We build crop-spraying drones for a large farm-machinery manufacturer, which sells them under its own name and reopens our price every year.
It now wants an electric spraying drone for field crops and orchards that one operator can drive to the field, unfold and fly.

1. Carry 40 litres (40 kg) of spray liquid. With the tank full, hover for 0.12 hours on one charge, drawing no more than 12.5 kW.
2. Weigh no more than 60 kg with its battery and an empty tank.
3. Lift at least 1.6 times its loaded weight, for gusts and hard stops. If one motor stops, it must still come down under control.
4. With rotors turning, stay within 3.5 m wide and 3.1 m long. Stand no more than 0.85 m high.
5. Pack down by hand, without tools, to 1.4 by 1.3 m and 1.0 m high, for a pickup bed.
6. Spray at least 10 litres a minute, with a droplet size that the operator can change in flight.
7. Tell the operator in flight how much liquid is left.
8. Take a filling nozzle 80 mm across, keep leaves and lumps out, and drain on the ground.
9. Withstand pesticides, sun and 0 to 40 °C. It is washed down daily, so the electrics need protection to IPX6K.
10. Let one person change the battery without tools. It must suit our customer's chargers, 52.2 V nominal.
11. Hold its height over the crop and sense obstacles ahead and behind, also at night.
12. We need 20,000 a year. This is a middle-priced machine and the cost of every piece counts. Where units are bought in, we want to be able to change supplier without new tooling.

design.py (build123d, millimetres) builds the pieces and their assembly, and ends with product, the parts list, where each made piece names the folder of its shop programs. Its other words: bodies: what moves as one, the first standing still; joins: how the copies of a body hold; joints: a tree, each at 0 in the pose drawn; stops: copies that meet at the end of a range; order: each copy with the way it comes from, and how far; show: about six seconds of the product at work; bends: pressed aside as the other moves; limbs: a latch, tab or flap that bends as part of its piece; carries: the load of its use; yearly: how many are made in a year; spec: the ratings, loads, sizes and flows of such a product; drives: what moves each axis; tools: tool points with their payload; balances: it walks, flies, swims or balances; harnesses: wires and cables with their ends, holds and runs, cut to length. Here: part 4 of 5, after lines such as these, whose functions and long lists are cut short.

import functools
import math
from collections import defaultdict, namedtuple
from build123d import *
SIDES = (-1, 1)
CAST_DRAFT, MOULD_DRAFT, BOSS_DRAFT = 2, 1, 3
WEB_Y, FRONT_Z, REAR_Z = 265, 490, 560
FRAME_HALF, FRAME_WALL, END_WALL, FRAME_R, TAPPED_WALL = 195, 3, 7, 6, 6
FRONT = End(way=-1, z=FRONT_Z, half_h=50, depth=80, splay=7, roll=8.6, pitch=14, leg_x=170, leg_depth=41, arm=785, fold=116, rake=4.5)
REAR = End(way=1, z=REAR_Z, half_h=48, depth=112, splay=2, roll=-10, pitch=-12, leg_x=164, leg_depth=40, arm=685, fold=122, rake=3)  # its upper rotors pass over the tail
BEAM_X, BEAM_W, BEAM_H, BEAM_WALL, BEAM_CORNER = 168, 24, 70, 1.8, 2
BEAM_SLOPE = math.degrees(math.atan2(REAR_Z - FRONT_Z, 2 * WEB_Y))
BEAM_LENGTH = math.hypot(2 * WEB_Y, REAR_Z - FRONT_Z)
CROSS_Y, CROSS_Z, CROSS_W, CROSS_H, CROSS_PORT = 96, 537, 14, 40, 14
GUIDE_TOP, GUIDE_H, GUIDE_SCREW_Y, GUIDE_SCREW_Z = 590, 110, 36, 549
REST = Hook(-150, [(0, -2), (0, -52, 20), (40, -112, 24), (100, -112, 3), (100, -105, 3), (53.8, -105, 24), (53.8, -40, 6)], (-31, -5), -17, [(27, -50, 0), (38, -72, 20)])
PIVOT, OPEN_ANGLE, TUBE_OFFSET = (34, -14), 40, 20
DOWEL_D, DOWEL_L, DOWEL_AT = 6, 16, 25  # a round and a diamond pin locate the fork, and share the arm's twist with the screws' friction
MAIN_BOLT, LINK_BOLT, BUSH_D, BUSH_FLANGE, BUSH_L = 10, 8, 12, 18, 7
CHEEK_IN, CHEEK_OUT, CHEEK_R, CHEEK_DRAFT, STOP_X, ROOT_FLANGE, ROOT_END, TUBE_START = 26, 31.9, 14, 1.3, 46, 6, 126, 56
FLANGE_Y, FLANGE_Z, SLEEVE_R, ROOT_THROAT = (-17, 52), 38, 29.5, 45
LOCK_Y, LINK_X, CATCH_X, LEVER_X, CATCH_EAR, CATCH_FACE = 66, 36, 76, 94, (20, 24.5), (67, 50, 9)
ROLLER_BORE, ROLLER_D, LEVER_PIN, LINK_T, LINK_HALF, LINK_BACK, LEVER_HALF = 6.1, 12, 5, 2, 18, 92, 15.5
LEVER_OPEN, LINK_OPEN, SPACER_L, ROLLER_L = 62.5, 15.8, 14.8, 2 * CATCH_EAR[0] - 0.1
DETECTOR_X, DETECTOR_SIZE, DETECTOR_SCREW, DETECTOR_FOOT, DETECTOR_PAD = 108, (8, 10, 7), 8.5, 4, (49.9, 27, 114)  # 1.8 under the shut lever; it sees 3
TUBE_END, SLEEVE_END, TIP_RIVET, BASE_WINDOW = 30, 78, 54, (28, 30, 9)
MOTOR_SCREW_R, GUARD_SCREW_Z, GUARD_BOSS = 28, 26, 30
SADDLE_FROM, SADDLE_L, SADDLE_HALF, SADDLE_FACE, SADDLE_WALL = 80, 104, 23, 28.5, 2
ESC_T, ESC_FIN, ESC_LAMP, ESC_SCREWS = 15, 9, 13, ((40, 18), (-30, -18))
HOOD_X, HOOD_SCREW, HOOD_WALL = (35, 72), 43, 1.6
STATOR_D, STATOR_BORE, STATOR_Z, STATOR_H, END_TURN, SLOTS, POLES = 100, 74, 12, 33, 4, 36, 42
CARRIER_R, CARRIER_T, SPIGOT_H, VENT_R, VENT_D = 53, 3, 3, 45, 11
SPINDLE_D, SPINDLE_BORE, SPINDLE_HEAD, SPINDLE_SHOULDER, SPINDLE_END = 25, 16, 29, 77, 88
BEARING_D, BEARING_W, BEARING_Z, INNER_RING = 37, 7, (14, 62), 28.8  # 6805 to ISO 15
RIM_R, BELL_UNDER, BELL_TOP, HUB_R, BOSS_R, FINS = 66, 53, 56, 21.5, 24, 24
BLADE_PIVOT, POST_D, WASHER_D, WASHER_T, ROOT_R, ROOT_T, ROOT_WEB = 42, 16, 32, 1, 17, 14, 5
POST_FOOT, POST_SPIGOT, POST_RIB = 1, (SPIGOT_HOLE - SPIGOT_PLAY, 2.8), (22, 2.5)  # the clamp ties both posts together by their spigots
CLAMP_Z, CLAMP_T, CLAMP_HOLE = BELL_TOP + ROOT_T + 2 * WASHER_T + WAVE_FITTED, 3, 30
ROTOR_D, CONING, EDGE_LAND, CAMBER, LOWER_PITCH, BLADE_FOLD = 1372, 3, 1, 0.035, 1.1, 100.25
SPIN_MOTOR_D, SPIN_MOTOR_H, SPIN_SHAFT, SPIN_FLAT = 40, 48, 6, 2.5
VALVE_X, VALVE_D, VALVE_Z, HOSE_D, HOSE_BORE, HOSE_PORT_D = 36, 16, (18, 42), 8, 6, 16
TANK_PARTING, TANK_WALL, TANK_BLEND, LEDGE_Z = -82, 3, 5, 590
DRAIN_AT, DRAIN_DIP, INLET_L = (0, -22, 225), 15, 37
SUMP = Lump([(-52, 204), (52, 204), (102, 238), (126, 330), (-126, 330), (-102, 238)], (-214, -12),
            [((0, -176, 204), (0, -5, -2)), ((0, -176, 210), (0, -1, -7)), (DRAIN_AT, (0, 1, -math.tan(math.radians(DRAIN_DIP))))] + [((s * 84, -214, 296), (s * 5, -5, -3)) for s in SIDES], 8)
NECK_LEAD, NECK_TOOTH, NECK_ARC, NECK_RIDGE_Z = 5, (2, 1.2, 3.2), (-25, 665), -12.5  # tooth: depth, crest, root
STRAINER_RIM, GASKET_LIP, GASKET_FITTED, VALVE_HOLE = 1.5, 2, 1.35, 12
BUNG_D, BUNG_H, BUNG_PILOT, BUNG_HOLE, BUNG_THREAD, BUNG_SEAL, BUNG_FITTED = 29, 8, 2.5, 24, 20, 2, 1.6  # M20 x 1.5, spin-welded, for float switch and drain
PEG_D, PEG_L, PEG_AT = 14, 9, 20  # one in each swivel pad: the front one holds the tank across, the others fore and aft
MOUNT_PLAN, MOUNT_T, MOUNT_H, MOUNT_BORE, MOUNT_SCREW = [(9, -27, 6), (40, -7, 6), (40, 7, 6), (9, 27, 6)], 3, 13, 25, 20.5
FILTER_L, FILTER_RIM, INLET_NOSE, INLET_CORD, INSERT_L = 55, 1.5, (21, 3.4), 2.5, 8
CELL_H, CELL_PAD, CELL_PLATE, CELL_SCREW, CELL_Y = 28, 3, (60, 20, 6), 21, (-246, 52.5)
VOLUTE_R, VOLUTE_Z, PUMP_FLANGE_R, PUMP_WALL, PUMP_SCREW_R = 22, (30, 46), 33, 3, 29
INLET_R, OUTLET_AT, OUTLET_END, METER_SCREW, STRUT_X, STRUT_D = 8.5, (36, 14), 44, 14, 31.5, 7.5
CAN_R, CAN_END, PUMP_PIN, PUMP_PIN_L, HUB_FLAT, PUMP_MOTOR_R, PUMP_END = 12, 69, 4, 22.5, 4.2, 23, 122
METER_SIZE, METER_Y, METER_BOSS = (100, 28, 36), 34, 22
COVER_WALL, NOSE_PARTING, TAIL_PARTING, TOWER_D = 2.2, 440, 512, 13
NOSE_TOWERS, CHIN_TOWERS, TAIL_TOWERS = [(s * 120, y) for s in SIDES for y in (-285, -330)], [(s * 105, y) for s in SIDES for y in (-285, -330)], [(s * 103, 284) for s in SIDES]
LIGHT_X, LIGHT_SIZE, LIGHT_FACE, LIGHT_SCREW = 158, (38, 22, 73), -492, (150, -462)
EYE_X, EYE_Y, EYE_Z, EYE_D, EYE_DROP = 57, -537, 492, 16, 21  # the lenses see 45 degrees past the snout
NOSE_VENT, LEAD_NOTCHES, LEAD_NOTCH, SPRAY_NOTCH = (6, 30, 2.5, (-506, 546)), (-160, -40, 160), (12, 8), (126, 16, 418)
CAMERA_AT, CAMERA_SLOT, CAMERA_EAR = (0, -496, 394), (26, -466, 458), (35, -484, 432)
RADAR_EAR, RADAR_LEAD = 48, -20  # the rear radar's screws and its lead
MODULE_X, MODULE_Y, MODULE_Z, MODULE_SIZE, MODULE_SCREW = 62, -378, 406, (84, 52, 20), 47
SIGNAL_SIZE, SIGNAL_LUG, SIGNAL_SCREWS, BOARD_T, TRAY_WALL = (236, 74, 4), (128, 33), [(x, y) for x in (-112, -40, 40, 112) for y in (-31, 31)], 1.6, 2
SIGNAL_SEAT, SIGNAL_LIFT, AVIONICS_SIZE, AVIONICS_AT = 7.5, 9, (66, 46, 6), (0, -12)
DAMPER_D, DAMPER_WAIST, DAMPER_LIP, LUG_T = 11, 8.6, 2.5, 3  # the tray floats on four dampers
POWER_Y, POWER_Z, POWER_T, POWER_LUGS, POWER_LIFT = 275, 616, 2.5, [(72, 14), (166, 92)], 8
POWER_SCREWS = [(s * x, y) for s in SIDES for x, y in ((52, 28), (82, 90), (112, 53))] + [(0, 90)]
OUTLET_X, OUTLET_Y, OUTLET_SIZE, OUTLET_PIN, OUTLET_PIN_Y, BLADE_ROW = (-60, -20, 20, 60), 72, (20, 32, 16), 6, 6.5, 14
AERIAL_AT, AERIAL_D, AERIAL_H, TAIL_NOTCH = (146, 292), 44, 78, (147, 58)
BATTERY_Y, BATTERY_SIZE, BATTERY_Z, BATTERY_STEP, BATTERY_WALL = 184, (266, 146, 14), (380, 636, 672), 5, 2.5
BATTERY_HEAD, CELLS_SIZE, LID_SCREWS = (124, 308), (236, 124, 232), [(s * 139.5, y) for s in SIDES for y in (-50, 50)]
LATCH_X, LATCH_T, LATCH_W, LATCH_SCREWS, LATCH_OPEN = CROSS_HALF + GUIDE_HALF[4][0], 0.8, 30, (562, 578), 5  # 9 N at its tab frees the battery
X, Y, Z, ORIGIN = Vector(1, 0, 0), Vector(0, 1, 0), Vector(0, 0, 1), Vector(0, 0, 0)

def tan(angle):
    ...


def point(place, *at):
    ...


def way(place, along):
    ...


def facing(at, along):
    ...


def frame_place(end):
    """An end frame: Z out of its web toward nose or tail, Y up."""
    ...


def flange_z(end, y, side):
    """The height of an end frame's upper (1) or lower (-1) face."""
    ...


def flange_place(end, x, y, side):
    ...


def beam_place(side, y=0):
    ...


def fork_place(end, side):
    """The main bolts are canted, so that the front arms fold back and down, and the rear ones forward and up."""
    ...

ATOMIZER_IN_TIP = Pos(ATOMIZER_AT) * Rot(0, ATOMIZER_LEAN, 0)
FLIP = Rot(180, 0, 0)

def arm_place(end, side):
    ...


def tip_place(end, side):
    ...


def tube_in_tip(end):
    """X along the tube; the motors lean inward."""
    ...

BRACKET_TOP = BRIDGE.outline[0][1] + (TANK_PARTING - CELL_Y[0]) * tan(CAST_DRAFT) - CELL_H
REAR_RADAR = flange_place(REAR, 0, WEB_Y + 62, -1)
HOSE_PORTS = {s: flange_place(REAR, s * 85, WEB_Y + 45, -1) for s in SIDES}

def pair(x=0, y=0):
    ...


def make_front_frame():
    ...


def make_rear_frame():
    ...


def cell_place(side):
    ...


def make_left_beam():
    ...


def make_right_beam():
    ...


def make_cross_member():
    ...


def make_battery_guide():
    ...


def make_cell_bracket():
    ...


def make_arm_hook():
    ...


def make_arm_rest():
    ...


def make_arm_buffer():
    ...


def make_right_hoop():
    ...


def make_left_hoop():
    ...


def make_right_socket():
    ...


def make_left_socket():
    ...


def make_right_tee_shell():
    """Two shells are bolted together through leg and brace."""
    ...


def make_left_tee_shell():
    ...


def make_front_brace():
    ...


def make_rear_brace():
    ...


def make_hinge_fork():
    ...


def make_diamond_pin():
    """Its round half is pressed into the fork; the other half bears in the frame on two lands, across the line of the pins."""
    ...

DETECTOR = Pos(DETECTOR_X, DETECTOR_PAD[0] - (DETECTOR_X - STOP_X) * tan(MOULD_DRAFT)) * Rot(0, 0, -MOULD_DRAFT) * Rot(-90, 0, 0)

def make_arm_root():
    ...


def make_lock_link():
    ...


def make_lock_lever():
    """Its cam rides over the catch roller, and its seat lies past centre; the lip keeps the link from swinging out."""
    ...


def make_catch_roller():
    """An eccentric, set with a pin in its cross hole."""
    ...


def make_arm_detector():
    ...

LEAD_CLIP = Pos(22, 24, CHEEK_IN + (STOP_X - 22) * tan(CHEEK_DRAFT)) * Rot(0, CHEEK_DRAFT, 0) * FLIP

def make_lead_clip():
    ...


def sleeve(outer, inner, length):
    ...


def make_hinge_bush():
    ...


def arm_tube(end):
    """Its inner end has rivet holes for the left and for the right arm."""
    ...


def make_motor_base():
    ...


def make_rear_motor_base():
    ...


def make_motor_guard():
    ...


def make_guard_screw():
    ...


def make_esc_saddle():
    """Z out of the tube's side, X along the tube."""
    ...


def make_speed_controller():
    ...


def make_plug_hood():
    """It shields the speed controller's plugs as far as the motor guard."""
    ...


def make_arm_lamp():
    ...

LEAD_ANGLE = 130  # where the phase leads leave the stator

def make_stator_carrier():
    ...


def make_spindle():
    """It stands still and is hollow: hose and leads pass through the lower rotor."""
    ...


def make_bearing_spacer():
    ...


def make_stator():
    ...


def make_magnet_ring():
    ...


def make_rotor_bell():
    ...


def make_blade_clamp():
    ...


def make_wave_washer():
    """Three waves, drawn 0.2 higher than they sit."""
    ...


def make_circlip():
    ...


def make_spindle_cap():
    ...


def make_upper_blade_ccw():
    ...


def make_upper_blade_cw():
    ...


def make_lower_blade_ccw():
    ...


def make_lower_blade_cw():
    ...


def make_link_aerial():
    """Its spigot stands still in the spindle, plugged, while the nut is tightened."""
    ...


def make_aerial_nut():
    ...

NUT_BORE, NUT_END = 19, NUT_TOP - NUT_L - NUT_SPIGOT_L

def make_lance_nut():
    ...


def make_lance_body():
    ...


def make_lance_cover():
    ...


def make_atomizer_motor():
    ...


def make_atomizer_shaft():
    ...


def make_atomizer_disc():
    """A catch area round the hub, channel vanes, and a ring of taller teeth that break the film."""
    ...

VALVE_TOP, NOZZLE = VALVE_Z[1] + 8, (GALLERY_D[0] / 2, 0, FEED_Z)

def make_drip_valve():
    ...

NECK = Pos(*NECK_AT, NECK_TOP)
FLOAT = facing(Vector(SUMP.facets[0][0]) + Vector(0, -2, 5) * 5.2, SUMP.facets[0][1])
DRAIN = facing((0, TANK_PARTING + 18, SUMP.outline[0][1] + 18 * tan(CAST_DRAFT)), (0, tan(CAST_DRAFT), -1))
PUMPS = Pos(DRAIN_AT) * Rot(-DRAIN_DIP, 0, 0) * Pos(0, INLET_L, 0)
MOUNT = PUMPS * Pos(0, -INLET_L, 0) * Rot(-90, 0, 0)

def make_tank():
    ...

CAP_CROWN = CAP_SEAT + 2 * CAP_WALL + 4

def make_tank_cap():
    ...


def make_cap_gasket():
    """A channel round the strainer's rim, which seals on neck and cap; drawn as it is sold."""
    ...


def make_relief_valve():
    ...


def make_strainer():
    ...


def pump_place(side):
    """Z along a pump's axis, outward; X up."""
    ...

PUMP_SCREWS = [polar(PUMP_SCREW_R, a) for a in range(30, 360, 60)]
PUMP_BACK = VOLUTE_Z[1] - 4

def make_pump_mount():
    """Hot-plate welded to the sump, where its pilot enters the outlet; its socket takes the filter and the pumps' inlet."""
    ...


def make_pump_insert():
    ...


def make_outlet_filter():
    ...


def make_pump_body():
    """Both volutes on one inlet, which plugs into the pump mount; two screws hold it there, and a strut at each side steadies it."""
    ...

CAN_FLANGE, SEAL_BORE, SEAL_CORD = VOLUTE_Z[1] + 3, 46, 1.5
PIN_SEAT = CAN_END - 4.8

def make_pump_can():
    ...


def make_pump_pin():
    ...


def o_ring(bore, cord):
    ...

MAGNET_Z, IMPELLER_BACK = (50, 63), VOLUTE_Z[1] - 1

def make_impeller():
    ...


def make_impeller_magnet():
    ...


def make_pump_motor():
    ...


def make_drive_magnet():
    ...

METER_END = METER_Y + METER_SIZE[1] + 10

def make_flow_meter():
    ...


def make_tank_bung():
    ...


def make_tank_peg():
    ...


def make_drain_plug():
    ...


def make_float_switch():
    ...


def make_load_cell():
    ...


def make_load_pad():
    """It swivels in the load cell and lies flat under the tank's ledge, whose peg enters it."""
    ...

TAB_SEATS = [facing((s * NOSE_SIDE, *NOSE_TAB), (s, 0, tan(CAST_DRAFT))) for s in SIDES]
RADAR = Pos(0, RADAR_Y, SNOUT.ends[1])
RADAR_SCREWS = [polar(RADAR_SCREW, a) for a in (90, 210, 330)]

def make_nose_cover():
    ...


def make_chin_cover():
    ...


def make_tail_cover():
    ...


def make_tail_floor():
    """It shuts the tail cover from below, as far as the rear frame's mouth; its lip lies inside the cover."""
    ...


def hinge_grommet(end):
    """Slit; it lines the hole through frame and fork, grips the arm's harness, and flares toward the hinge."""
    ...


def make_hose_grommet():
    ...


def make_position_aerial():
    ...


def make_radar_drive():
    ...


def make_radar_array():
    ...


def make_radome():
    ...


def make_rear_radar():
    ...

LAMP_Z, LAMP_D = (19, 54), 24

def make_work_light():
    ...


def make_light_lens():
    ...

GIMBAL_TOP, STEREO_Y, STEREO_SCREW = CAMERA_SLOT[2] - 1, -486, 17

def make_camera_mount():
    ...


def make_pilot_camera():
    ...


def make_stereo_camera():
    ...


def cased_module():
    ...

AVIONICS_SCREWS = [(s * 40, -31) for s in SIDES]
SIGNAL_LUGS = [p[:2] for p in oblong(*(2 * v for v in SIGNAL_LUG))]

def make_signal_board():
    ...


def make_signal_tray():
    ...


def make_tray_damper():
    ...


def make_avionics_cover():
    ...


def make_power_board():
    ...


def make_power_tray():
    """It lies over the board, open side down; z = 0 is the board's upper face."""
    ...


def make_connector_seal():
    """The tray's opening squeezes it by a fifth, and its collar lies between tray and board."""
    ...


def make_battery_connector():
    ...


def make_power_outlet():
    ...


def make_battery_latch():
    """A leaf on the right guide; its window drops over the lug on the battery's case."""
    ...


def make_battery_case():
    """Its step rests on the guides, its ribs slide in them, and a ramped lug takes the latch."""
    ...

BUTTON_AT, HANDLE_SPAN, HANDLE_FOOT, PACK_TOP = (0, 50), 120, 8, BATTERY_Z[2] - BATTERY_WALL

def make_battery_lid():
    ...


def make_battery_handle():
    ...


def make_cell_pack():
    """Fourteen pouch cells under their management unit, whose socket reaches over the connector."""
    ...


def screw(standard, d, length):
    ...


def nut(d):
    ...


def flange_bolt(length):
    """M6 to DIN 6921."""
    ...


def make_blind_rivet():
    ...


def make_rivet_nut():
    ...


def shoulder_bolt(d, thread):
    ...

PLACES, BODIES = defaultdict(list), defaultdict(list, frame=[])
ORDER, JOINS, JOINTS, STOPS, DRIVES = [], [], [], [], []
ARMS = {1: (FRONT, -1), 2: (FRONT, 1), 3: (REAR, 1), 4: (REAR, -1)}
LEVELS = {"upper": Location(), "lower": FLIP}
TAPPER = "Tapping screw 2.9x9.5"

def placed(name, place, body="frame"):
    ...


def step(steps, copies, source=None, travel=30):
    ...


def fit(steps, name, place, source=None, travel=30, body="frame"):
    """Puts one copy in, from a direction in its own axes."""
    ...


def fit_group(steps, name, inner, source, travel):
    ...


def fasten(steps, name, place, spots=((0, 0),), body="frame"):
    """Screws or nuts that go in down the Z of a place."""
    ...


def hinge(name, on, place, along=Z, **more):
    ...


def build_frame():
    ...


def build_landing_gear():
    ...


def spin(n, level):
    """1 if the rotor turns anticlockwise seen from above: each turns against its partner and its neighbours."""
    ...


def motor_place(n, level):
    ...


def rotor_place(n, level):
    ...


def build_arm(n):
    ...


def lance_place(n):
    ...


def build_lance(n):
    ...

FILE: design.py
def build_blades(n, level):
    rotor, turning = f"{level} rotor {n}", rotor_place(n, level)
    for letter, angle in (("a", 0), ("b", 180)):
        name, post = f"{level} blade {n}{letter}", turning * Rot(0, 0, angle) * Pos(BLADE_PIVOT, 0, BELL_TOP)
        middle = post * Pos(0, 0, WASHER_T + ROOT_T / 2) * LEVELS[level]
        fit(ORDER, "Friction washer", post, Z, 18, rotor)
        step(ORDER, [wing := placed(f"{level.title()} blade {'CCW' if spin(n, level) > 0 else 'CW'}", middle, name)], way(post, Z), 18)
        washer = fit(ORDER, "Friction washer", post * Pos(0, 0, WASHER_T + ROOT_T), Z, 5, rotor)
        fit(ORDER, "Wave washer", post * Pos(0, 0, 2 * WASHER_T + ROOT_T), Z, 5, rotor)
        hinge(name, rotor, middle, range=[-BLADE_FOLD, BLADE_FOLD], holds_by=[washer, wing])
        STOPS.extend({"joint": name, "at": s * BLADE_FOLD, "between": [wing, f"Rotor bell-{2 * n - (level == 'upper')}"]} for s in SIDES)
    fit(ORDER, "Blade clamp", turning * Pos(0, 0, CLAMP_Z), Z, 28, rotor)
    fasten(ORDER, "Flange bolt M6x16", turning * Pos(0, 0, CLAMP_Z + CLAMP_T), pair(x=BLADE_PIVOT), rotor)


def finish_arm(n):
    body = f"arm {n}"
    for level, turn in LEVELS.items():
        guard, esc = tip_place(*ARMS[n]) * turn, PLACES["Speed controller"][2 * n - 1 - (level == "upper")]
        fit(ORDER, "Plug hood", esc, Z, 30, body)
        fasten(ORDER, "Button screw M4x6", esc * Pos(HOOD_SCREW, 0, ESC_T + ESC_FIN + HOOD_WALL), body=body)
        fit(ORDER, "Motor guard", guard, Y, 60, body)
        fasten(ORDER, "Guard screw", guard * Pos(0, GUARD_BOSS, 0) * Rot(-90, 0, 0), pair(y=GUARD_SCREW_Z), body)
        build_blades(n, level)
    if ARMS[n][0] is FRONT:
        for name, travel in (("Link aerial", 15), ("Aerial nut", 135)):
            fit(ORDER, name, motor_place(n, "lower") * Pos(0, 0, SPINDLE_SHOULDER), Z, travel, body)
    else:
        build_lance(n)


CELLS = [Pos(0, CELL_Y[0], BRACKET_TOP), cell_place(-1), cell_place(1)]
SIGNAL_BOARD = frame_place(FRONT) * Pos(0, 0, SIGNAL_SEAT + DAMPER_LIP + SIGNAL_LIFT)
POWER_TRAY = Pos(0, POWER_Y, POWER_Z)
POWER_BOARD = POWER_TRAY * Rot(0, 180, 0)  # its parts face down
AERIALS = {s: flange_place(REAR, s * AERIAL_AT[0], AERIAL_AT[1], 1) for s in SIDES}


def build_tail():
    unit = []
    board = fit(unit, "Power board", POWER_BOARD)
    JOINS.append([fit(unit, "Battery connector", POWER_TRAY * Pos(0, BLADE_ROW), Z), board, "solder"])
    JOINS.extend([fit(unit, "Power outlet", POWER_BOARD * Pos(x, OUTLET_Y, POWER_T), Z), board, "solder"] for x in OUTLET_X)
    fit(unit, "Connector seal", POWER_TRAY * Pos(0, BLADE_ROW), Z, 35)
    fit(unit, "Power tray", POWER_TRAY, Z, 45)
    fasten(unit, TAPPER, POWER_BOARD * Pos(0, 0, POWER_T), POWER_SCREWS)
    fit_group(ORDER, "power unit", unit, Z, 30)
    for (x, y), length in zip(POWER_LUGS, (16, 12)):
        fasten(ORDER, f"Button screw M4x{length}", POWER_TRAY * Pos(0, y, 1), pair(x=x))
    for aerial in AERIALS.values():
        fit(ORDER, "Position aerial", aerial, Z, 20)
        fasten(ORDER, "Nut M12", aerial * FLIP * Pos(0, 0, FRAME_WALL))
    JOINS.extend([fit(ORDER, "Hose grommet", port, Z, 10), "Rear frame-1", "snap"] for port in HOSE_PORTS.values())
    fit(ORDER, "Rear radar", REAR_RADAR, Z)
    fasten(ORDER, "Button screw M4x8", REAR_RADAR * Pos(0, 0, 3), pair(x=RADAR_EAR))


def build_nose():
    unit = []
    tray = fit(unit, "Signal tray", SIGNAL_BOARD * Pos(0, 0, -SIGNAL_LIFT))
    JOINS.extend([fit(unit, "Tray damper", SIGNAL_BOARD * Pos(*at, -SIGNAL_LIFT), -Z, 10), tray, "snap"] for at in SIGNAL_LUGS)
    fit(unit, "Signal board", SIGNAL_BOARD, Z)
    fit(unit, "Avionics cover", SIGNAL_BOARD * Pos(0, 0, BOARD_T), Z)
    fasten(unit, TAPPER, SIGNAL_BOARD, [(*at, BOARD_T + 1.6 * (at in AVIONICS_SCREWS)) for at in SIGNAL_SCREWS])
    fit_group(ORDER, "signal unit", unit, -Y, 80)
    fasten(ORDER, "Button screw M4x16", SIGNAL_BOARD * Pos(0, 0, LUG_T + DAMPER_LIP - SIGNAL_LIFT), SIGNAL_LUGS)
    fit(ORDER, "Chin cover", Location(), -Z, 20)
    for x, y in CHIN_TOWERS:
        fasten(ORDER, "Button screw M4x8", facing((x, y, flange_z(FRONT, y, -1) - 3), -Z))
    step(ORDER, gimbal := [placed("Camera mount", Location()), placed("Pilot camera", Pos(CAMERA_AT), "camera tilt")], Z, 70)
    fasten(ORDER, TAPPER, Pos(0, CAMERA_EAR[1], CAMERA_EAR[2] + 2), pair(x=CAMERA_EAR[0]))
    hinge("camera tilt", "frame", Pos(CAMERA_AT), X, range=[-15, 90])
    DRIVES.append({"joint": "camera tilt", "by": gimbal, "rated": 0.03, "peak": 0.08, "speed": 90})
    fit(ORDER, "Stereo camera", Location(), Z)
    fasten(ORDER, "Button screw M4x8", Pos(0, STEREO_Y - 24, GIMBAL_TOP + 3), pair(x=STEREO_SCREW))
    for side, module in zip(SIDES, ("Radio module", "Spray module")):
        fit(ORDER, module, Pos(side * MODULE_X, MODULE_Y, MODULE_Z), Z)
        fasten(ORDER, TAPPER, Pos(side * MODULE_X, MODULE_Y, MODULE_Z + 2), pair(x=MODULE_SCREW))
        light = Pos(side * LIGHT_X, LIGHT_FACE, NOSE_PARTING)
        step(ORDER, [placed("Work light", light)] + [placed("Light lens", light * facing(Z * z, -Y)) for z in LAMP_Z], Z)
        fasten(ORDER, TAPPER, Pos(side * LIGHT_SCREW[0], LIGHT_SCREW[1], NOSE_PARTING + 2))


def close_covers():
    top = []
    fit(top, "Nose cover", Location())
    step(top, scan := [placed("Radar drive", RADAR), placed("Radar array", RADAR, "radar scan")], Z)
    fasten(top, "Button screw M4x8", RADAR * Pos(0, 0, -COVER_WALL) * Rot(0, 180, 0), RADAR_SCREWS)
    JOINS.append([fit(top, "Radome", RADAR, Z, 95), scan[0], "glue"])
    hinge("radar scan", "frame", RADAR)
    DRIVES.append({"joint": "radar scan", "by": scan, "rated": 0.02, "peak": 0.06, "speed": 5400})
    ORDER.extend([{"group": "nose top", "steps": top}, {"put": ["@nose top"], "path": [(0, -34, 34 * tan(CAST_DRAFT)), Z * 110]}])  # it slides back over the lenses
    fasten(ORDER, "Button screw M4x8", Location(), [(x, y, flange_z(FRONT, y, 1) + 3) for x, y in NOSE_TOWERS])
    for seat in TAB_SEATS:
        fasten(ORDER, "Tapping screw 2.2x9.5", seat)
    hood = fit(tail := [], "Tail cover", Location())
    JOINS.append([fit(tail, "Tail floor", Location(), -Z, 10), hood, "glue"])
    fit_group(ORDER, "tail", tail, Z, 135)
    fasten(ORDER, "Button screw M4x8", Location(), [(x, y, flange_z(REAR, y, 1) + 3) for x, y in TAIL_TOWERS])


def build_tank():
    steps, pumps = [], []
    tank = fit(steps, "Tank", Location())
    JOINS.extend([fit(steps, "Tank peg", pad * Pos(-PEG_AT, 0, CELL_PAD) * FLIP, Z, 10), tank, "weld"] for pad in PLACES["Load pad"])
    for place, seal, stopper in ((FLOAT, "Float seal", "Float switch"), (DRAIN, "Drain seal", "Drain plug")):
        JOINS.append([fit(steps, "Tank bung", place, Z, 10), tank, "weld"])
        fit(steps, seal, place * Pos(0, 0, BUNG_H), Z, 10)
        fit(steps, stopper, place * Pos(0, 0, BUNG_H + BUNG_FITTED), Z, 55)
    JOINS.append([mount := fit(steps, "Pump mount", MOUNT, Z, 10), tank, "weld"])
    JOINS.extend([fit(steps, "Pump insert", MOUNT * Pos(*at, MOUNT_H), Z, 10), mount, "press"] for at in pair(y=MOUNT_SCREW))
    fit(steps, "Outlet filter", MOUNT * Pos(0, 0, MOUNT_T), Z, 70)
    fit(pumps, "Pump body", PUMPS)
    fit(pumps, "Inlet seal", MOUNT * Pos(0, 0, MOUNT_T + FILTER_RIM + INLET_NOSE[1] / 2), -Z, 10)
    for k, side in enumerate(SIDES, 1):
        name, axis, wheel = f"pump {k}", PUMPS * pump_place(side), []
        fit(wheel, "Pump can", axis)
        fit(wheel, "Pump seal", axis * Pos(0, 0, VOLUTE_Z[1] + 0.575), -Z, 40)
        impeller = fit(rotor := [], "Impeller", axis, body=name)
        JOINS.append([magnet := fit(rotor, "Impeller magnet", axis * Pos(0, 0, MAGNET_Z[0]), Z, 16, name), impeller, "glue"])
        fit_group(wheel, f"impeller {k}", rotor, way(axis, -Z), 30)
        fit(wheel, "Pump pin", axis * Pos(0, 0, PIN_SEAT), -Z, 42)
        fit_group(pumps, f"wet end {k}", wheel, way(axis, Z), 20)
        step(pumps, motor := [placed("Pump motor", axis), placed("Drive magnet", axis, name)], way(axis, Z), 30)
        JOINS.append([magnet, motor[1], "magnet"])
        for at in PUMP_SCREWS:
            for piece, level in (("Washer M3", PUMP_BACK), ("Nut M3", PUMP_BACK - 0.5)):
                step(pumps, [placed(piece, axis * Pos(*at, level) * FLIP)], way(axis, Vector(at).normalized()), 10)
        fasten(pumps, "Screw M3x16", axis * Pos(0, 0, CAN_FLANGE + 3), PUMP_SCREWS)
        hinge(name, "frame", axis)
        DRIVES.append({"joint": name, "by": motor, "rated": 0.1, "peak": 0.2, "speed": 54000})
    fit_group(steps, "pumps", pumps, way(PUMPS, Y), 20)
    fasten(steps, "Screw M4x30", MOUNT * Pos(0, 0, INLET_L), pair(y=MOUNT_SCREW))
    fit(steps, "Flow meter", PUMPS, Y, 15)
    fasten(steps, TAPPER, PUMPS * Pos(0, METER_BOSS + 2, 0) * Rot(-90, 0, 0), pair(x=METER_SCREW))
    fit(basket := [], "Strainer", NECK * Pos(0, 0, GASKET_FITTED))
    fit(basket, "Cap gasket", NECK * Pos(0, 0, GASKET_FITTED), Z, 8)
    fit_group(steps, "basket", basket, Z, 55)
    steps.append({"put": [cap := placed("Tank cap", NECK, "tank cap")], "from": Z, "travel": 20, "lead": NECK_LEAD, "at": NECK.position})
    JOINS.append([fit(steps, "Relief valve", NECK * Pos(0, 0, CAP_CROWN), Z, 20, "tank cap"), cap, "snap"])
    JOINTS.append({"name": "tank cap", "type": "screw", "on": "frame", "moves": "tank cap", "at": NECK.position, "axis": Z, "pitch": NECK_LEAD, "range": [0, 1260], "comes_out": True,
                   "holds_by": ["Cap gasket-1", cap]})
    fit_group(ORDER, "tank", steps, Z, 440)
    JOINS.extend([tank, f"Load pad-{k}", "rests"] for k in (1, 2, 3))  # it lifts out once its plug and two hoses are off


def build_battery():
    steps, centre, body = [], Pos(0, BATTERY_Y), "battery"
    case = fit(steps, "Battery case", centre, body=body)
    fit(steps, "Cell pack", centre, Z, 260, body)
    fit(steps, "Battery lid", centre, Z, 40, body)
    fasten(steps, TAPPER, centre * Pos(0, 0, BATTERY_Z[1] + BATTERY_WALL), LID_SCREWS, body)
    fit(steps, "Battery handle", centre * Pos(0, 0, BATTERY_Z[2]), Z, 10, body)
    fasten(steps, "Screw M5x20", centre * Pos(0, 0, BATTERY_Z[2] + HANDLE_FOOT), pair(x=HANDLE_SPAN / 2), body)
    fit_group(ORDER, body, steps, Z, 340)
    JOINTS.append({"name": body, "type": "slide", "on": "frame", "moves": body, "at": (0, BATTERY_Y, GUIDE_TOP), "axis": Z, "range": [0, 340], "comes_out": True,
                   "after": {"battery latch": LATCH_OPEN}, "holds_by": "hand"})  # seated, the latch holds it down; unlatched, it is lifted by its handle
    STOPS.append({"joint": body, "at": 0, "between": [case, "Battery guide-1"]})


build_frame()
build_landing_gear()
build_tail()
build_nose()
for number in ARMS:
    build_arm(number)
build_tank()
for number in ARMS:
    finish_arm(number)
close_covers()
build_battery()


# ---------------------------------------------------------------- wiring and hoses

# +52V       battery (its button switches it), 260 A in loaded hover: power board, four outlets, 60 A to each arm, 30 A to each speed controller;
#            the flight controller allows 360 A for a minute (1.25 g) and 620 A for 10 s; all this at 90 kg, and hover takes a tenth more at the estimated 96 kg
# +52V_DISC  power board, a 10 A fuse for each (3 and 4): the atomizer motors, 8 A on two contacts and two wires a pole, through the rear arms' harnesses
# +52V_AUX   power board, 10 A fuse: power trunk, then on the signal board a 3.5 A fuse for each pump (+52V_PUMP, 1.9 A) and 1.5 A for the work converter
# +52V_FC    power board, 1.5 A fuse: signal trunk, flight converter and nothing else
# +12V       work converter (36 to 160 V in, 3.3 A out), 2 A: lights, spray module, flow meter and arm detectors, each branch behind its own fuse
# +12V_FC    flight converter, of the same kind, 2.7 A: radars, cameras and radio module, each behind its own fuse
# +3V3       regulator that either converter feeds through a diode, 0.2 A: flight controller, two inertial sensors, compass, barometer, log memory
# Each rotor motor has its own sensorless controller with its own throttle line (PWM1 to PWM8); the motor bus repeats the commands and brings telemetry.
# Three CAN buses at 500 kbit/s, at which CiA 301 allows 5.5 m a stub and 27 m in all: MOTOR (speed controllers, 9 m of stubs), SENSOR (radars, cameras,
# modules), and SPRAY behind the spray module (pumps, flow meter, atomizers). The cameras' pictures go to the radio module by USB.
# The arm detectors (HOME1 to HOME4) see the shut lock levers and block arming; load cells and float switch reach the spray module. The handset stops the motors.
MOTOR_BUS, SENSOR_BUS, SPRAY_BUS = ([f"{bus}_H", f"{bus}_L"] for bus in ("MOTOR", "SENSOR", "SPRAY"))
BRIDGES = [[f"CELL{k}_{leg}" for leg in "PN"] for k in (1, 2, 3)]


def node(branch):
    return [f"+12V_{branch}", "GND", *SENSOR_BUS]


def throttles(n):
    return [net for motor in (2 * n - 1, 2 * n) for net in (f"PWM{motor}", "GND", *MOTOR_BUS)]


def detector_nets(n):
    return ["+12V_HOME", "GND", f"HOME{n}"]


def disc_supply(n):
    return [f"+52V_DISC{n}"] * 2 + ["GND"] * 2


SIGNAL_SOCKETS = {
    "J1": ("Power trunk", (-64, 4), ["+52V_AUX", "GND"] * 2),
    "J2": ("Signal trunk", (84, 1), ["+52V_FC", "GND", "PWM5", "GND", "PWM6", "GND", "HOME3", "+12V_HOME", "PWM7", "GND", "PWM8", "HOME4", *MOTOR_BUS, *SPRAY_BUS]),
    "J3": ("Arm 1", (-85, 23), throttles(1)),
    "J4": ("Arm 2", (72, 23), throttles(2)),
    "J5": ("Detector 1", (-66, 23), detector_nets(1)),
    "J6": ("Detector 2", (54, 23), detector_nets(2)),
    "J7": ("Load cells", (-40, 19), [net for bridge in BRIDGES for net in ("EXCITE", "GND", *bridge)]),
    "J8": ("Spray adapter", (102, 18), ["+52V_PUMP1", "GND", "+52V_PUMP2", "GND", *SPRAY_BUS, "+12V_METER", "EMPTY", None, None]),  # ten ways, so that no arm's plug fits
    "J9": ("Light 1", (-110, -15), node("LIGHT1")[:2]),
    "J10": ("Light 2", (110, -15), node("LIGHT2")[:2]),
    "J11": ("Top radar", (-42, 0), node("TOP")),
    "J12": ("Rear radar", (-107, 18), node("REAR")),
    "J13": ("Stereo camera", (4, 23), node("STEREO")),
    "J14": ("Pilot camera", (22, 23), node("PILOT")),
    "J15": ("Radio module", (-14, 23), node("RADIO")),
    "J16": ("Spray module", (51, 1), [*node("SPRAY"), *SPRAY_BUS, "EXCITE", "EMPTY", *(net for bridge in BRIDGES for net in bridge)]),
}
POWER_SOCKETS = {
    "J21": ("Arm 3", (-128, 83), [*disc_supply(3), *SPRAY_BUS, *throttles(3)]),
    "J22": ("Arm 4", (128, 83), [*disc_supply(4), *SPRAY_BUS, *throttles(4)]),
    "J23": ("Detector 3", (-109, 87), detector_nets(3)),
    "J24": ("Detector 4", (109, 87), detector_nets(4)),
    "J25": ("Power trunk", (94, 66), SIGNAL_SOCKETS["J1"][2]),
    "J26": ("Signal trunk", (-94, 66), SIGNAL_SOCKETS["J2"][2]),
}
SOCKETS = SIGNAL_SOCKETS | POWER_SOCKETS
ARM_BULLETS = {"by": "bullet 8", "amps": 150, "mm2": 16, "pitch": 2 * OUTLET_PIN_Y}  # gold-plated, 8 mm; plus is the socket on the battery's side, minus the pin
ESC_BULLETS = {"by": "bullet 5.5", "amps": 80, "mm2": 6, "pitch": 7.5}
ARM_AMPS = 60
DETECTOR_LEAD, ESC_TAILS = [90, 51, 47, 22], [105, 41, 29, 105, 42, 28]
CUT_LENGTHS = {
    "Arm 1": [820, 145, *DETECTOR_LEAD, *ESC_TAILS, 200, 130, 190, 170], "Arm 2": [820, 160, *DETECTOR_LEAD, *ESC_TAILS, 200, 140, 300, 170],
    **{f"Arm {n}": [712, 145, *DETECTOR_LEAD, *ESC_TAILS, 175, 135, 470, 135, 225, 116, 130] for n in (3, 4)},
    **{f"Phases {k}": [59 if k % 2 else 67] for k in range(1, 9)},
    **{f"{name} {k}": lengths for name, lengths in (("Extension", [230, 538, 115]), ("Light", [195]), ("Pump", [42])) for k in (1, 2)},
    "Float switch": [180, 225], "Load cells": [100, 135, 230, 245, 315, 245], "Pilot camera": [200], "Pilot video": [100], "Position aerial 1": [810], "Position aerial 2": [900],
    "Power trunk": [170, 539, 135], "Radio module": [160], "Rear radar": [125, 539, 285], "Signal trunk": [160, 539, 140], "Spray adapter": [300, 112, 112, 320], "Spray module": [130],
    "Stereo camera": [190], "Stereo video": [115], "Top radar": [250],
}
BARE_RUNS = {"radio", "aerial", "meter", "valve", "upper", "lower", "upper_bus", "lower_bus"}  # the ends of single cables, hoses and short tails
OPEN_FRAME = "Work light-2"  # the body is wired after this step, before arms and tank are in the way
HARNESSES = []
SCREENED = "screened twisted-pair flex cable"


def colour(net):
    return "red" if net[0] == "+" else "black" if net == "GND" else {"_H": "yellow", "_L": "green"}.get(net[-2:], "white")


def socket(reference):
    return {"board": "Signal board-1" if reference in SIGNAL_SOCKETS else "Power board-1", "ref": reference, "keyed": "label and lead length"}


def plug(on, by, place, at, out, row=None, **more):
    return {"on": on, **(by if isinstance(by, dict) else {"by": by}), "at": point(place, *at), "out": way(place, out), **({"row": way(place, row)} if row is not None else {}), **more}


def pairs(start, end, nets, across, amps=0.05, first=(1, 1), mm2=0.14, kind="twisted-pair flex cable"):
    cores = [[net, str(first[0] + k), str(first[1] + k), colour(net), amps if net[0] == "+" or net == "GND" else 0.05] for k, net in enumerate(nets) if net]
    return {"kind": f"{len(cores)}x{mm2} {kind}", "d": across, "from": start, "to": end, "cores": cores}


def leads(start, end, nets, size="AWG26", amps=0.3, first=(1, 1)):
    return [[net, f"{start}.{first[0] + k}", f"{end}.{first[1] + k}", f"{size} silicone {colour(net)}", amps if net[0] == "+" or net == "GND" else 0.05] for k, net in enumerate(nets)]


def harness(name, after, ends, runs, holds=None, cover=None, **conductors):
    """runs: ends, holds and leading points in turn; each stretch takes its length from CUT_LENGTHS."""
    lengths, laid = iter(CUT_LENGTHS.get(name, ())), []
    for run in runs:
        via = [item for stop in run[:-1] for item in ([stop, next(lengths, 0)] if isinstance(stop, str) else [stop])] + run[-1:]
        laid.append({"via": via, "cover": cover} if cover and not BARE_RUNS & {run[0], run[-1]} else via)
    HARNESSES.append({"name": name, "after": after, "ends": ends, "holds": holds or {}, "runs": laid, **conductors})


def taped(on, at, along):
    return {"by": "tape", "on": on, "at": at, "along": along}


def beside(side, *spots):
    return [(side * x, y, z) for x, y, z in spots]


def in_beam(side, *spots):
    return [point(beam_place(side), *spot) for spot in beside(side, *spots)]


def through_beam(side, across, up):
    """From the tail to the nose, inside a side beam."""
    return in_beam(side, *((across, y, up) for y in (280, 240, 0, -240, -280)))


def in_windows(side, across, up):
    """Taped where it passes from a side beam into each end frame."""
    beam = beam_place(side)
    return {name: taped(on, point(beam, side * across, e * (BEAM_LENGTH + FRAME_WALL) / 2 + up * tan(BEAM_SLOPE), up), way(beam, Y)) for name, on, e in (("nose", "Front frame-1", -1), ("tail", "Rear frame-1", 1))}

def wire_arm(n):
    end, side = ARMS[n]
    fork, arm, tip = fork_place(end, side), arm_place(end, side), tip_place(end, side)
    outlet = [REAR, FRONT, FRONT, REAR].index(end, 0 if side > 0 else 2)
    supply = plug(f"Power outlet-{outlet + 1}", ARM_BULLETS, POWER_BOARD, (OUTLET_X[outlet], OUTLET_Y, POWER_T + OUTLET_SIZE[2]), Z, Y, keyed="label and lead length")
    ends = {"signal": socket(f"J{n + 2 if end is FRONT else n + 18}"), "home": socket(f"J{n + 4 if end is FRONT else n + 20}"),
            "switch": plug(f"Arm detector-{n}", "lead", arm * DETECTOR, (0, -DETECTOR_SCREW - 3.5, DETECTOR_FOOT / 2), -Y, X, pitch=1.2)}
    holds = {"root": {"by": f"Front arm grommet-{n}" if end is FRONT else f"Rear arm grommet-{n - 2}", "at": point(fork, -END_WALL / 2 - 1, 0, 0), "along": way(fork, X)},
             "tip": {"at": point(tip * tube_in_tip(end), -TUBE_END - 20, 0, 0), "along": way(arm, X)},
             "cheek": {"by": f"Lead clip-{n}", "at": point(arm * LEAD_CLIP, 0, 0, 3), "along": way(arm * LEAD_CLIP, X)},
             **{name: taped(f"Arm root-{n}", point(arm, *at), way(arm, X)) for name, at in (("flange", (STOP_X + 3, FLANGE_Y[1] + 1.6, 7)), ("gutter", (LEVER_X - 4, 46, 15.5)))}}
    inside = point(fork, -55, 6, 0)
    runs = [["root", point(arm, 40, TUBE_OFFSET, 0), point(arm, 400, TUBE_OFFSET, 0), "tip"], ["home", inside, "root"],
            ["root", "cheek", point(arm, 37, 38, 9), "flange", "gutter", "switch"]]
    wires, cables = leads("home", "switch", detector_nets(n), amps=0.02), []
    for k, (level, turn) in enumerate(LEVELS.items()):
        number, base = 2 * n - 1 + k, tip * turn
        esc = PLACES["Speed controller"][number - 1]
        ends[level] = plug(f"Speed controller-{number}", ESC_BULLETS, esc, (SADDLE_L / 2, 14, 11), X, Z)
        ends[bus := f"{level}_bus"] = plug(f"Speed controller-{number}", "M5 4", esc, (SADDLE_L / 2, 3, 16), X, Z)
        holds[window := f"{level}_window"] = {"at": point(base, -28, 44, -5), "along": way(base, -X)}
        runs += [["tip", point(base, -14, 7, 0), point(base, 2, 25, 0), window], [window, level], [window, bus]]
        wires += leads("power", level, ["+52V", "GND"], "AWG10", ARM_AMPS / 2)
        cables.append(pairs("signal", bus, throttles(n)[4 * k:4 * k + 4], 3.6, first=((1 if end is FRONT else 7) + 4 * k, 1), kind=SCREENED))
        stator = motor_place(n, level) * Rot(0, 0, LEAD_ANGLE)
        harness(f"Phases {number}", f"@{level} stator {n}", {"motor": plug(f"Stator-{number}", "lead", stator, (VENT_R - 0.5, 0, STATOR_Z - END_TURN), -Z, Y, pitch=5.5),
                                                            "esc": plug(f"Speed controller-{number}", ESC_BULLETS, esc, (SADDLE_L / 2, -12, 11), X, Z)},
                [["motor", "esc"]], wires=[[f"{phase}{number}", f"esc.{k}", f"motor.{k}", "AWG10 silicone black", 40] for k, phase in enumerate("UVW", 1)])
    down_spindle = [point(tip, *at) for at in ((-11, 0, -10), (0, 0, -40), (0, 0, -120))]
    if end is FRONT:
        joint = Pos(side * 96, -332, 450)
        ends["power"] = plug("Front frame-1", ARM_BULLETS, joint, ORIGIN, X * -side, Y, mates=f"Extension {n}.front")
        harness(f"Extension {n}", OPEN_FRAME, {"rear": supply, "front": plug("Front frame-1", ARM_BULLETS, joint, ORIGIN, X * side, Y, mates=f"Arm {n}.power")},
                [["rear", *beside(side, (30, 340, 540), (120, 322, 535)), "tail", *in_beam(side, (4, 220, -12), (3, CROSS_Y, -10), (-2, REST.y, -8)), "nose", *beside(side, (164, -312, 462)), "front"]], in_windows(side, 0, -12), wires=leads("rear", "front", ["+52V", "GND"], "AWG8", ARM_AMPS))
        ends["radio"] = plug("Radio module-1", "U.FL", Pos(-MODULE_X, MODULE_Y, MODULE_Z), (side * 32, 8, MODULE_SIZE[2]), Z, exit=X * side, keyed="label and lead length")
        ends["aerial"] = plug(f"Link aerial-{n}", "SMA", motor_place(n, "lower"), (0, 0, SPINDLE_END - 4), -Z)
        runs += [["power", *beside(side, (52, -338, 470), (85, -332, 490)), inside, "root"], ["signal", inside, "root"], ["radio", *beside(side, (110, -375, 460), (110, -340, 490)), inside, "root"], ["tip", *down_spindle, "aerial"]]
        cables.append({"kind": "coax", "d": 1.8, "from": "radio", "to": "aerial"})
    else:
        lance, k = lance_place(n), n - 2
        pod = lance * ATOMIZER_IN_TIP
        ends |= {"power": supply, "disc": plug(f"Atomizer motor-{k}", "Micro-Fit 2x3", pod, (-4, 0, SPIN_MOTOR_H + 2), Z, Y, fitted_in_place=True), "valve": plug(f"Drip valve-{k}", "fitting", pod, (VALVE_X, 0, VALVE_TOP), Z),
                 "meter": plug("Flow meter-1", "fitting", PUMPS, (side * OUTLET_AT[0], METER_END, OUTLET_AT[1]), Y)}
        holds["grommet"] = {"by": f"Hose grommet-{SIDES.index(side) + 1}", "at": point(HOSE_PORTS[side], 0, 0, -FRAME_WALL / 2), "along": way(HOSE_PORTS[side], -Z)}
        holds["stem"] = {"by": f"Cable bush-{k}", "at": point(lance, 0, 0, NUT_END + 4), "along": way(lance, -Z)}
        runs += [["power", *beside(side, (66, 338, 553), (95, 320, 545)), inside, "root"], ["signal", *beside(side, (122, 348, 568)), inside, "root"],
                 ["meter", *beside(side, (50, 215, 232), (80, 300, 380)), "grommet", inside, "root"], ["tip", *down_spindle, "stem"],
                 ["stem", point(lance, -22, 0, -219), "valve"], ["stem", point(lance, -22, 0, -214), point(lance, -65, 0, -242), "disc"]]
        wires += leads("signal", "disc", disc_supply(n), "AWG20", 4)
        cables += [pairs("signal", "disc", SPRAY_BUS, 2.4, first=(5, 5)), {"kind": "PU hose 8x6 black", "d": HOSE_D, "from": "meter", "to": "valve"}]
    harness(f"Arm {n}", "@tank", ends, runs, holds, "braid", wires=wires, cables=cables)


def wire_body():
    here, after, meter = Location(), OPEN_FRAME, PUMPS * Pos(0, METER_Y + METER_SIZE[1] / 2, 0)
    radio_top = Pos(-MODULE_X, MODULE_Y, MODULE_Z + MODULE_SIZE[2])
    harness("Power trunk", after, {"board": socket("J1"), "far": socket("J25")}, [["board", *beside(-1, (100, -335, 492), (150, -320, 497)), "nose", *in_beam(-1, (-4, 0, 4), (1.5, 148, 5), (-3, 220, 5)), "tail", (-150, 320, 575), "far"]],
            in_windows(-1, -5.5, 4), "braid", wires=leads("board", "far", SOCKETS["J1"][2], "AWG20", 2.2))
    harness("Signal trunk", after, {"board": socket("J2"), "far": socket("J26")}, [["board", *beside(1, (110, -335, 485), (150, -320, 497)), "nose", *in_beam(1, (-4, 0, 4), (1.5, 148, 5), (-3, 220, 5)), "tail", (150, 320, 575), "far"]],
            in_windows(1, -5.5, 4), cables=[pairs("board", "far", SOCKETS["J2"][2], 6, 0.7, kind=SCREENED)])
    harness("Rear radar", after, {"board": socket("J12"), "far": plug("Rear radar-1", "lead", REAR_RADAR, (RADAR_LEAD, -35, 22), -Y)},
            [["board", (-135, -322, 510), "nose", *in_beam(-1, (5.5, 0, 5)), "tail", (-140, 335, 540), (-50, 372, 545), (RADAR_LEAD, WEB_Y + REAR.depth + 8, TAIL_PARTING), (RADAR_LEAD, 380, 494), "far"]],
            in_windows(-1, 5.5, 5), cables=[pairs("board", "far", SOCKETS["J12"][2], 3.6, 0.4)])
    for reference, far, via, amps in (
        *((f"J{8 + k}", plug(f"Work light-{k}", "JST PH 2", PLACES["Work light"][k - 1], (0, LIGHT_SIZE[1], 50), Y, X), [], 0.9) for k in (1, 2)),
        ("J11", plug("Radar drive-1", "JST PH 4", RADAR, ORIGIN, -Z, X, keyed="label"), [(-35, -400, 525)], 1),
        ("J13", plug("Stereo camera-1", "JST PH 4", here, (0, STEREO_Y + 10, EYE_Z), Y, X), [], 0.4),
        ("J14", plug("Camera mount-1", "JST PH 4", here, (10, -470, 444), Y, X), [], 0.3),
        ("J15", plug("Radio module-1", "JST PH 4", radio_top, (10, -20, 0), Z, X), [], 0.7),
        ("J16", plug("Spray module-1", "Micro-Fit 2x7", here, (MODULE_X - 15, MODULE_Y - 20, MODULE_Z + MODULE_SIZE[2]), Z, X), [], 0.2),
    ):
        name, _, nets = SOCKETS[reference]
        harness(name, after, {"board": socket(reference), "far": far}, [["board", *via, "far"]], wires=leads("board", "far", nets, amps=amps), cover="twisted")
    for name, camera, at, x in (("Pilot video", "Camera mount-1", (-10, -470, 444), -10), ("Stereo video", "Stereo camera-1", (-30, STEREO_Y + 10, EYE_Z), -28)):
        harness(name, after, {"camera": plug(camera, "USB-C", here, at, Y, X), "radio": plug("Radio module-1", "USB-C", radio_top, (x, -20, 0), Z, X, keyed="either input takes either camera")},
                [["camera", "radio"]], cables=[{"kind": "USB cable", "d": 3, "from": "camera", "to": "radio", "amps": 0.1}])
    for k, side in enumerate(SIDES, 1):
        radio = plug("Radio module-1", "U.FL", radio_top, (side * 32, -6, 0), Z, exit=X * side, keyed="label and lead length")
        harness(f"Position aerial {k}", after, {"aerial": plug(f"Position aerial-{k}", "lead", AERIALS[side], (0, 0, -11), -Z), "radio": radio},
                [["aerial", *beside(side, (152, 300, 578)), *through_beam(side, 0, 13), *beside(side, (150, -350, 460)), "radio"]], cables=[{"kind": "coax", "d": 1.8, "from": "aerial", "to": "radio"}])

    ends, holds = {"board": socket("J7")}, {"fork": taped("Front frame-1", (-40, -330, flange_z(FRONT, -330, 1) + 3), Y)}
    runs, wires = [["board", (-40, -350, 525), "fork"]], []
    for k, (cell, side) in enumerate(zip(CELLS, (0, -1, 1)), 1):
        name = f"cell{k}"
        ends[name] = plug(f"Load cell-{k}", "lead", cell, *(((10, 0, 13), X) if side else ((0, -10, 10), -Y)))
        wires += leads("board", name, ["EXCITE", "GND", *BRIDGES[k - 1]], amps=0.02, first=(4 * k - 3, 1))
        if side:
            holds[f"beam{k}"] = taped(("Left beam-1", "Right beam-1")[side > 0], point(beam_place(side), -side * 6, -200, BEAM_H / 2 + 2), way(beam_place(side), Y))
        runs.append(["fork", (side * 70, -305, 548), (side * 148, -300, 548), (side * LEAD_NOTCHES[2], -270, 544), f"beam{k}", name] if side else ["fork", (LEAD_NOTCHES[1], -270, 544), name])
    harness("Load cells", "Chin cover-1", ends, runs, holds, "braid", wires=wires)

    under = lambda y: taped("Right beam-1", point(beam_place(1), 0, y, -BEAM_H / 2 - 3), way(beam_place(1), Y))
    adapter = plug("Flow meter-1", "M17 8", meter, (0, 2, METER_SIZE[2] - 8), Z)
    harness("Spray adapter", "@tank", {"board": socket("J8"), "adapter": adapter}, [["board", (118, -350, 470), (126, -345, 428), (128, -270, 428), (160, -235, 450), "front", "middle", "rear", (163, 62, 465), (128, 80, 385), (50, 94, 325), "adapter"]],
            {"front": under(-200), "middle": under(-90), "rear": under(20)}, cables=[pairs("board", "adapter", SOCKETS["J8"][2], 7.5, 1.9, mm2=0.5)])
    for k, side in enumerate(SIDES, 1):
        harness(f"Pump {k}", "Flow meter-1", {"motor": plug(f"Pump motor-{k}", "lead", PUMPS, (side * 116, PUMP_MOTOR_R, 0), Y), "adapter": plug("Flow meter-1", "M12 4", meter, (side * METER_SIZE[0] / 2, 0, 4), X * side)},
                [["motor", "adapter"]], cables=[pairs("adapter", "motor", [f"+52V_PUMP{k}", "GND", *SPRAY_BUS], 5.4, 1.9, mm2=0.5)])
    harness("Float switch", "Flow meter-1", {"switch": plug("Float switch-1", "lead", PLACES["Float switch"][0], (0, 0, 9), Z), "adapter": plug("Flow meter-1", "M8 3", meter, (0, METER_SIZE[1] / 2, 0), Y)},
            [["switch", (8, -212, 200), (18, -170, 196), "sump", (12, 40, 184), (0, 110, 168), "adapter"]], {"sump": taped("Tank-1", (24, TANK_PARTING + 10, SUMP.outline[0][1] - 1.5), Y)},
            "sleeve", wires=leads("adapter", "switch", ["EMPTY", "GND"], amps=0.01))


for number in ARMS:
    wire_arm(number)
wire_body()


def copies(name, piece):
    return [place * piece for place in PLACES[name]]


if __name__ == "__main__":
    assembly = Compound(children=[
        *copies("Front frame", make_front_frame()),  # Front frame
        *copies("Left beam", make_left_beam()),  # Left beam
        *copies("Rivet nut", make_rivet_nut()),  # Rivet nut
        *copies("Right beam", make_right_beam()),  # Right beam
        *copies("Cross member", make_cross_member()),  # Cross member
        *copies("Rear frame", make_rear_frame()),  # Rear frame
        *copies("Battery guide", make_battery_guide()),  # Battery guide
        *copies("Battery latch", make_battery_latch()),  # Battery latch
        *copies("Arm hook", make_arm_hook()),  # Arm hook
        *copies("Arm rest", make_arm_rest()),  # Arm rest
        *copies("Arm buffer", make_arm_buffer()),  # Arm buffer
        *copies("Cell bracket", make_cell_bracket()),  # Cell bracket
        *copies("Load cell", make_load_cell()),  # Load cell
        *copies("Load pad", make_load_pad()),  # Load pad
        *copies("Hinge fork", make_hinge_fork()),  # Hinge fork
        *copies("Dowel", sleeve(DOWEL_D, 0, DOWEL_L)),  # Dowel
        *copies("Diamond pin", make_diamond_pin()),  # Diamond pin
        *copies("Front arm grommet", hinge_grommet(FRONT)),  # Front arm grommet
        *copies("Rear arm grommet", hinge_grommet(REAR)),  # Rear arm grommet
        *copies("Arm detector", make_arm_detector()),  # Arm detector
        *copies("Lead clip", make_lead_clip()),  # Lead clip
        *copies("Left hoop", make_left_hoop()),  # Left hoop
        *copies("Right tee shell", make_right_tee_shell()),  # Right tee shell
        *copies("Left tee shell", make_left_tee_shell()),  # Left tee shell
        *copies("Left socket", make_left_socket()),  # Left socket
        *copies("Right socket", make_right_socket()),  # Right socket
        *copies("Front brace", make_front_brace()),  # Front brace
        *copies("Rear brace", make_rear_brace()),  # Rear brace
        *copies("Right hoop", make_right_hoop()),  # Right hoop
        *copies("Power board", make_power_board()),  # Power board
        *copies("Battery connector", make_battery_connector()),  # Battery connector
        *copies("Connector seal", make_connector_seal()),  # Connector seal
        *copies("Power outlet", make_power_outlet()),  # Power outlet
        *copies("Power tray", make_power_tray()),  # Power tray
        *copies("Position aerial", make_position_aerial()),  # Position aerial
        *copies("Hose grommet", make_hose_grommet()),  # Hose grommet
        *copies("Rear radar", make_rear_radar()),  # Rear radar
        *copies("Signal tray", make_signal_tray()),  # Signal tray
        *copies("Tray damper", make_tray_damper()),  # Tray damper
        *copies("Signal board", make_signal_board()),  # Signal board
        *copies("Avionics cover", make_avionics_cover()),  # Avionics cover
        *copies("Chin cover", make_chin_cover()),  # Chin cover
        *copies("Camera mount", make_camera_mount()),  # Camera mount
        *copies("Pilot camera", make_pilot_camera()),  # Pilot camera
        *copies("Stereo camera", make_stereo_camera()),  # Stereo camera
        *copies("Radio module", cased_module()),  # Radio module
        *copies("Work light", make_work_light()),  # Work light
        *copies("Light lens", make_light_lens()),  # Light lens
        *copies("Spray module", cased_module()),  # Spray module
        *copies("Arm root", make_arm_root()),  # Arm root
        *copies("Hinge bush", make_hinge_bush()),  # Hinge bush
        *copies("Catch roller", make_catch_roller()),  # Catch roller
        *copies("Blind rivet", make_blind_rivet()),  # Blind rivet
        *copies("Front arm tube", arm_tube(FRONT)),  # Front arm tube
        *copies("Motor base", make_motor_base()),  # Motor base
        *copies("Rear motor base", make_rear_motor_base()),  # Rear motor base
        *copies("ESC saddle", make_esc_saddle()),  # ESC saddle
        *copies("Speed controller", make_speed_controller()),  # Speed controller
        *copies("Arm lamp", make_arm_lamp()),  # Arm lamp
        *copies("Stator carrier", make_stator_carrier()),  # Stator carrier
        *copies("Spindle", make_spindle()),  # Spindle
        *copies("Stator", make_stator()),  # Stator
        *copies("Rotor bell", make_rotor_bell()),  # Rotor bell
        *copies("Magnet ring", make_magnet_ring()),  # Magnet ring
        *copies("Bearing outer ring", sleeve(BEARING_D, INNER_RING + 0.1, BEARING_W)),  # Bearing outer ring
        *copies("Bearing inner ring", sleeve(INNER_RING, SPINDLE_D, BEARING_W)),  # Bearing inner ring
        *copies("Bearing spacer", make_bearing_spacer()),  # Bearing spacer
        *copies("Circlip", make_circlip()),  # Circlip
        *copies("Spindle cap", make_spindle_cap()),  # Spindle cap
        *copies("Main bolt", shoulder_bolt(MAIN_BOLT, 8)),  # Main bolt
        *copies("Lock link", make_lock_link()),  # Lock link
        *copies("Lock lever", make_lock_lever()),  # Lock lever
        *copies("Lever pin", sleeve(LEVER_PIN, 0, 2 * LINK_HALF)),  # Lever pin
        *copies("Link spacer", sleeve(12, LINK_BOLT + 0.2, SPACER_L)),  # Link spacer
        *copies("Link bolt", shoulder_bolt(LINK_BOLT, 6)),  # Link bolt
        *copies("Rear arm tube", arm_tube(REAR)),  # Rear arm tube
        *copies("Tank", make_tank()),  # Tank
        *copies("Float seal", sleeve(BUNG_D - 2, BUNG_THREAD, BUNG_SEAL)),  # Float seal
        *copies("Float switch", make_float_switch()),  # Float switch
        *copies("Tank bung", make_tank_bung()),  # Tank bung
        *copies("Tank peg", make_tank_peg()),  # Tank peg
        *copies("Drain seal", sleeve(BUNG_D - 2, BUNG_THREAD, BUNG_SEAL)),  # Drain seal
        *copies("Drain plug", make_drain_plug()),  # Drain plug
        *copies("Pump mount", make_pump_mount()),  # Pump mount
        *copies("Pump insert", make_pump_insert()),  # Pump insert
        *copies("Outlet filter", make_outlet_filter()),  # Outlet filter
        *copies("Inlet seal", o_ring(INLET_NOSE[0], INLET_CORD)),  # Inlet seal
        *copies("Pump body", make_pump_body()),  # Pump body
        *copies("Pump can", make_pump_can()),  # Pump can
        *copies("Pump seal", o_ring(SEAL_BORE, SEAL_CORD)),  # Pump seal
        *copies("Impeller", make_impeller()),  # Impeller
        *copies("Impeller magnet", make_impeller_magnet()),  # Impeller magnet
        *copies("Pump pin", make_pump_pin()),  # Pump pin
        *copies("Pump motor", make_pump_motor()),  # Pump motor
        *copies("Drive magnet", make_drive_magnet()),  # Drive magnet
        *copies("Flow meter", make_flow_meter()),  # Flow meter
        *copies("Strainer", make_strainer()),  # Strainer
        *copies("Cap gasket", make_cap_gasket()),  # Cap gasket
        *copies("Tank cap", make_tank_cap()),  # Tank cap
        *copies("Relief valve", make_relief_valve()),  # Relief valve
        *copies("Plug hood", make_plug_hood()),  # Plug hood
        *copies("Motor guard", make_motor_guard()),  # Motor guard
        *copies("Guard screw", make_guard_screw()),  # Guard screw
        *copies("Friction washer", sleeve(WASHER_D, POST_D + 2 * POST_FOOT, WASHER_T)),  # Friction washer
        *copies("Upper blade CCW", make_upper_blade_ccw()),  # Upper blade CCW
        *copies("Wave washer", make_wave_washer()),  # Wave washer
        *copies("Blade clamp", make_blade_clamp()),  # Blade clamp
        *copies("Lower blade CW", make_lower_blade_cw()),  # Lower blade CW
        *copies("Link aerial", make_link_aerial()),  # Link aerial
        *copies("Aerial nut", make_aerial_nut()),  # Aerial nut
        *copies("Upper blade CW", make_upper_blade_cw()),  # Upper blade CW
        *copies("Lower blade CCW", make_lower_blade_ccw()),  # Lower blade CCW
        *copies("Lance nut", make_lance_nut()),  # Lance nut
        *copies("Cable bush", sleeve(SPINDLE_BORE + 0.6, 11, 8)),  # Cable bush
        *copies("Lance body", make_lance_body()),  # Lance body
        *copies("Atomizer motor", make_atomizer_motor()),  # Atomizer motor
        *copies("Atomizer shaft", make_atomizer_shaft()),  # Atomizer shaft
        *copies("Drip valve", make_drip_valve()),  # Drip valve
        *copies("Lance cover", make_lance_cover()),  # Lance cover
        *copies("Atomizer disc", make_atomizer_disc()),  # Atomizer disc
        *copies("Nose cover", make_nose_cover()),  # Nose cover
        *copies("Radar drive", make_radar_drive()),  # Radar drive
        *copies("Radar array", make_radar_array()),  # Radar array
        *copies("Radome", make_radome()),  # Radome
        *copies("Tail cover", make_tail_cover()),  # Tail cover
        *copies("Tail floor", make_tail_floor()),  # Tail floor
        *copies("Battery case", make_battery_case()),  # Battery case
        *copies("Cell pack", make_cell_pack()),  # Cell pack
        *copies("Battery lid", make_battery_lid()),  # Battery lid
        *copies("Battery handle", make_battery_handle()),  # Battery handle
        *copies("Button screw M4x10", screw("ISO7380", 4, 10)),  # Button screw M4x10
        *copies("Button screw M4x12", screw("ISO7380", 4, 12)),  # Button screw M4x12
        *copies("Button screw M4x16", screw("ISO7380", 4, 16)),  # Button screw M4x16
        *copies("Button screw M4x6", screw("ISO7380", 4, 6)),  # Button screw M4x6
        *copies("Button screw M4x8", screw("ISO7380", 4, 8)),  # Button screw M4x8
        *copies("Nut M12", nut(12)),  # Nut M12
        *copies("Nut M3", nut(3)),  # Nut M3
        *copies("Nut M4", nut(4)),  # Nut M4
        *copies("Nut M5", nut(5)),  # Nut M5
        *copies("Nut M6", nut(6)),  # Nut M6
        *copies("Nut M8", nut(8)),  # Nut M8
        *copies("Screw M3x10", screw("ISO4762", 3, 10)),  # Screw M3x10
        *copies("Screw M3x16", screw("ISO4762", 3, 16)),  # Screw M3x16
        *copies("Screw M3x8", screw("ISO4762", 3, 8)),  # Screw M3x8
        *copies("Screw M4x30", screw("ISO4762", 4, 30)),  # Screw M4x30
        *copies("Screw M4x40", screw("ISO4762", 4, 40)),  # Screw M4x40
        *copies("Screw M5x10", screw("ISO4762", 5, 10)),  # Screw M5x10
        *copies("Screw M5x16", screw("ISO4762", 5, 16)),  # Screw M5x16
        *copies("Screw M5x20", screw("ISO4762", 5, 20)),  # Screw M5x20
        *copies("Screw M5x45", screw("ISO4762", 5, 45)),  # Screw M5x45
        *copies("Screw M6x16", screw("ISO4762", 6, 16)),  # Screw M6x16
        *copies("Screw M6x20", screw("ISO4762", 6, 20)),  # Screw M6x20
        *copies("Screw M6x25", screw("ISO4762", 6, 25)),  # Screw M6x25
        *copies("Screw M6x60", screw("ISO4762", 6, 60)),  # Screw M6x60
        *copies("Flange bolt M6x16", flange_bolt(16)),  # Flange bolt M6x16
        *copies("Tapping screw 2.2x9.5", screw("TAPPING", 2.2, 9.5)),  # Tapping screw 2.2x9.5
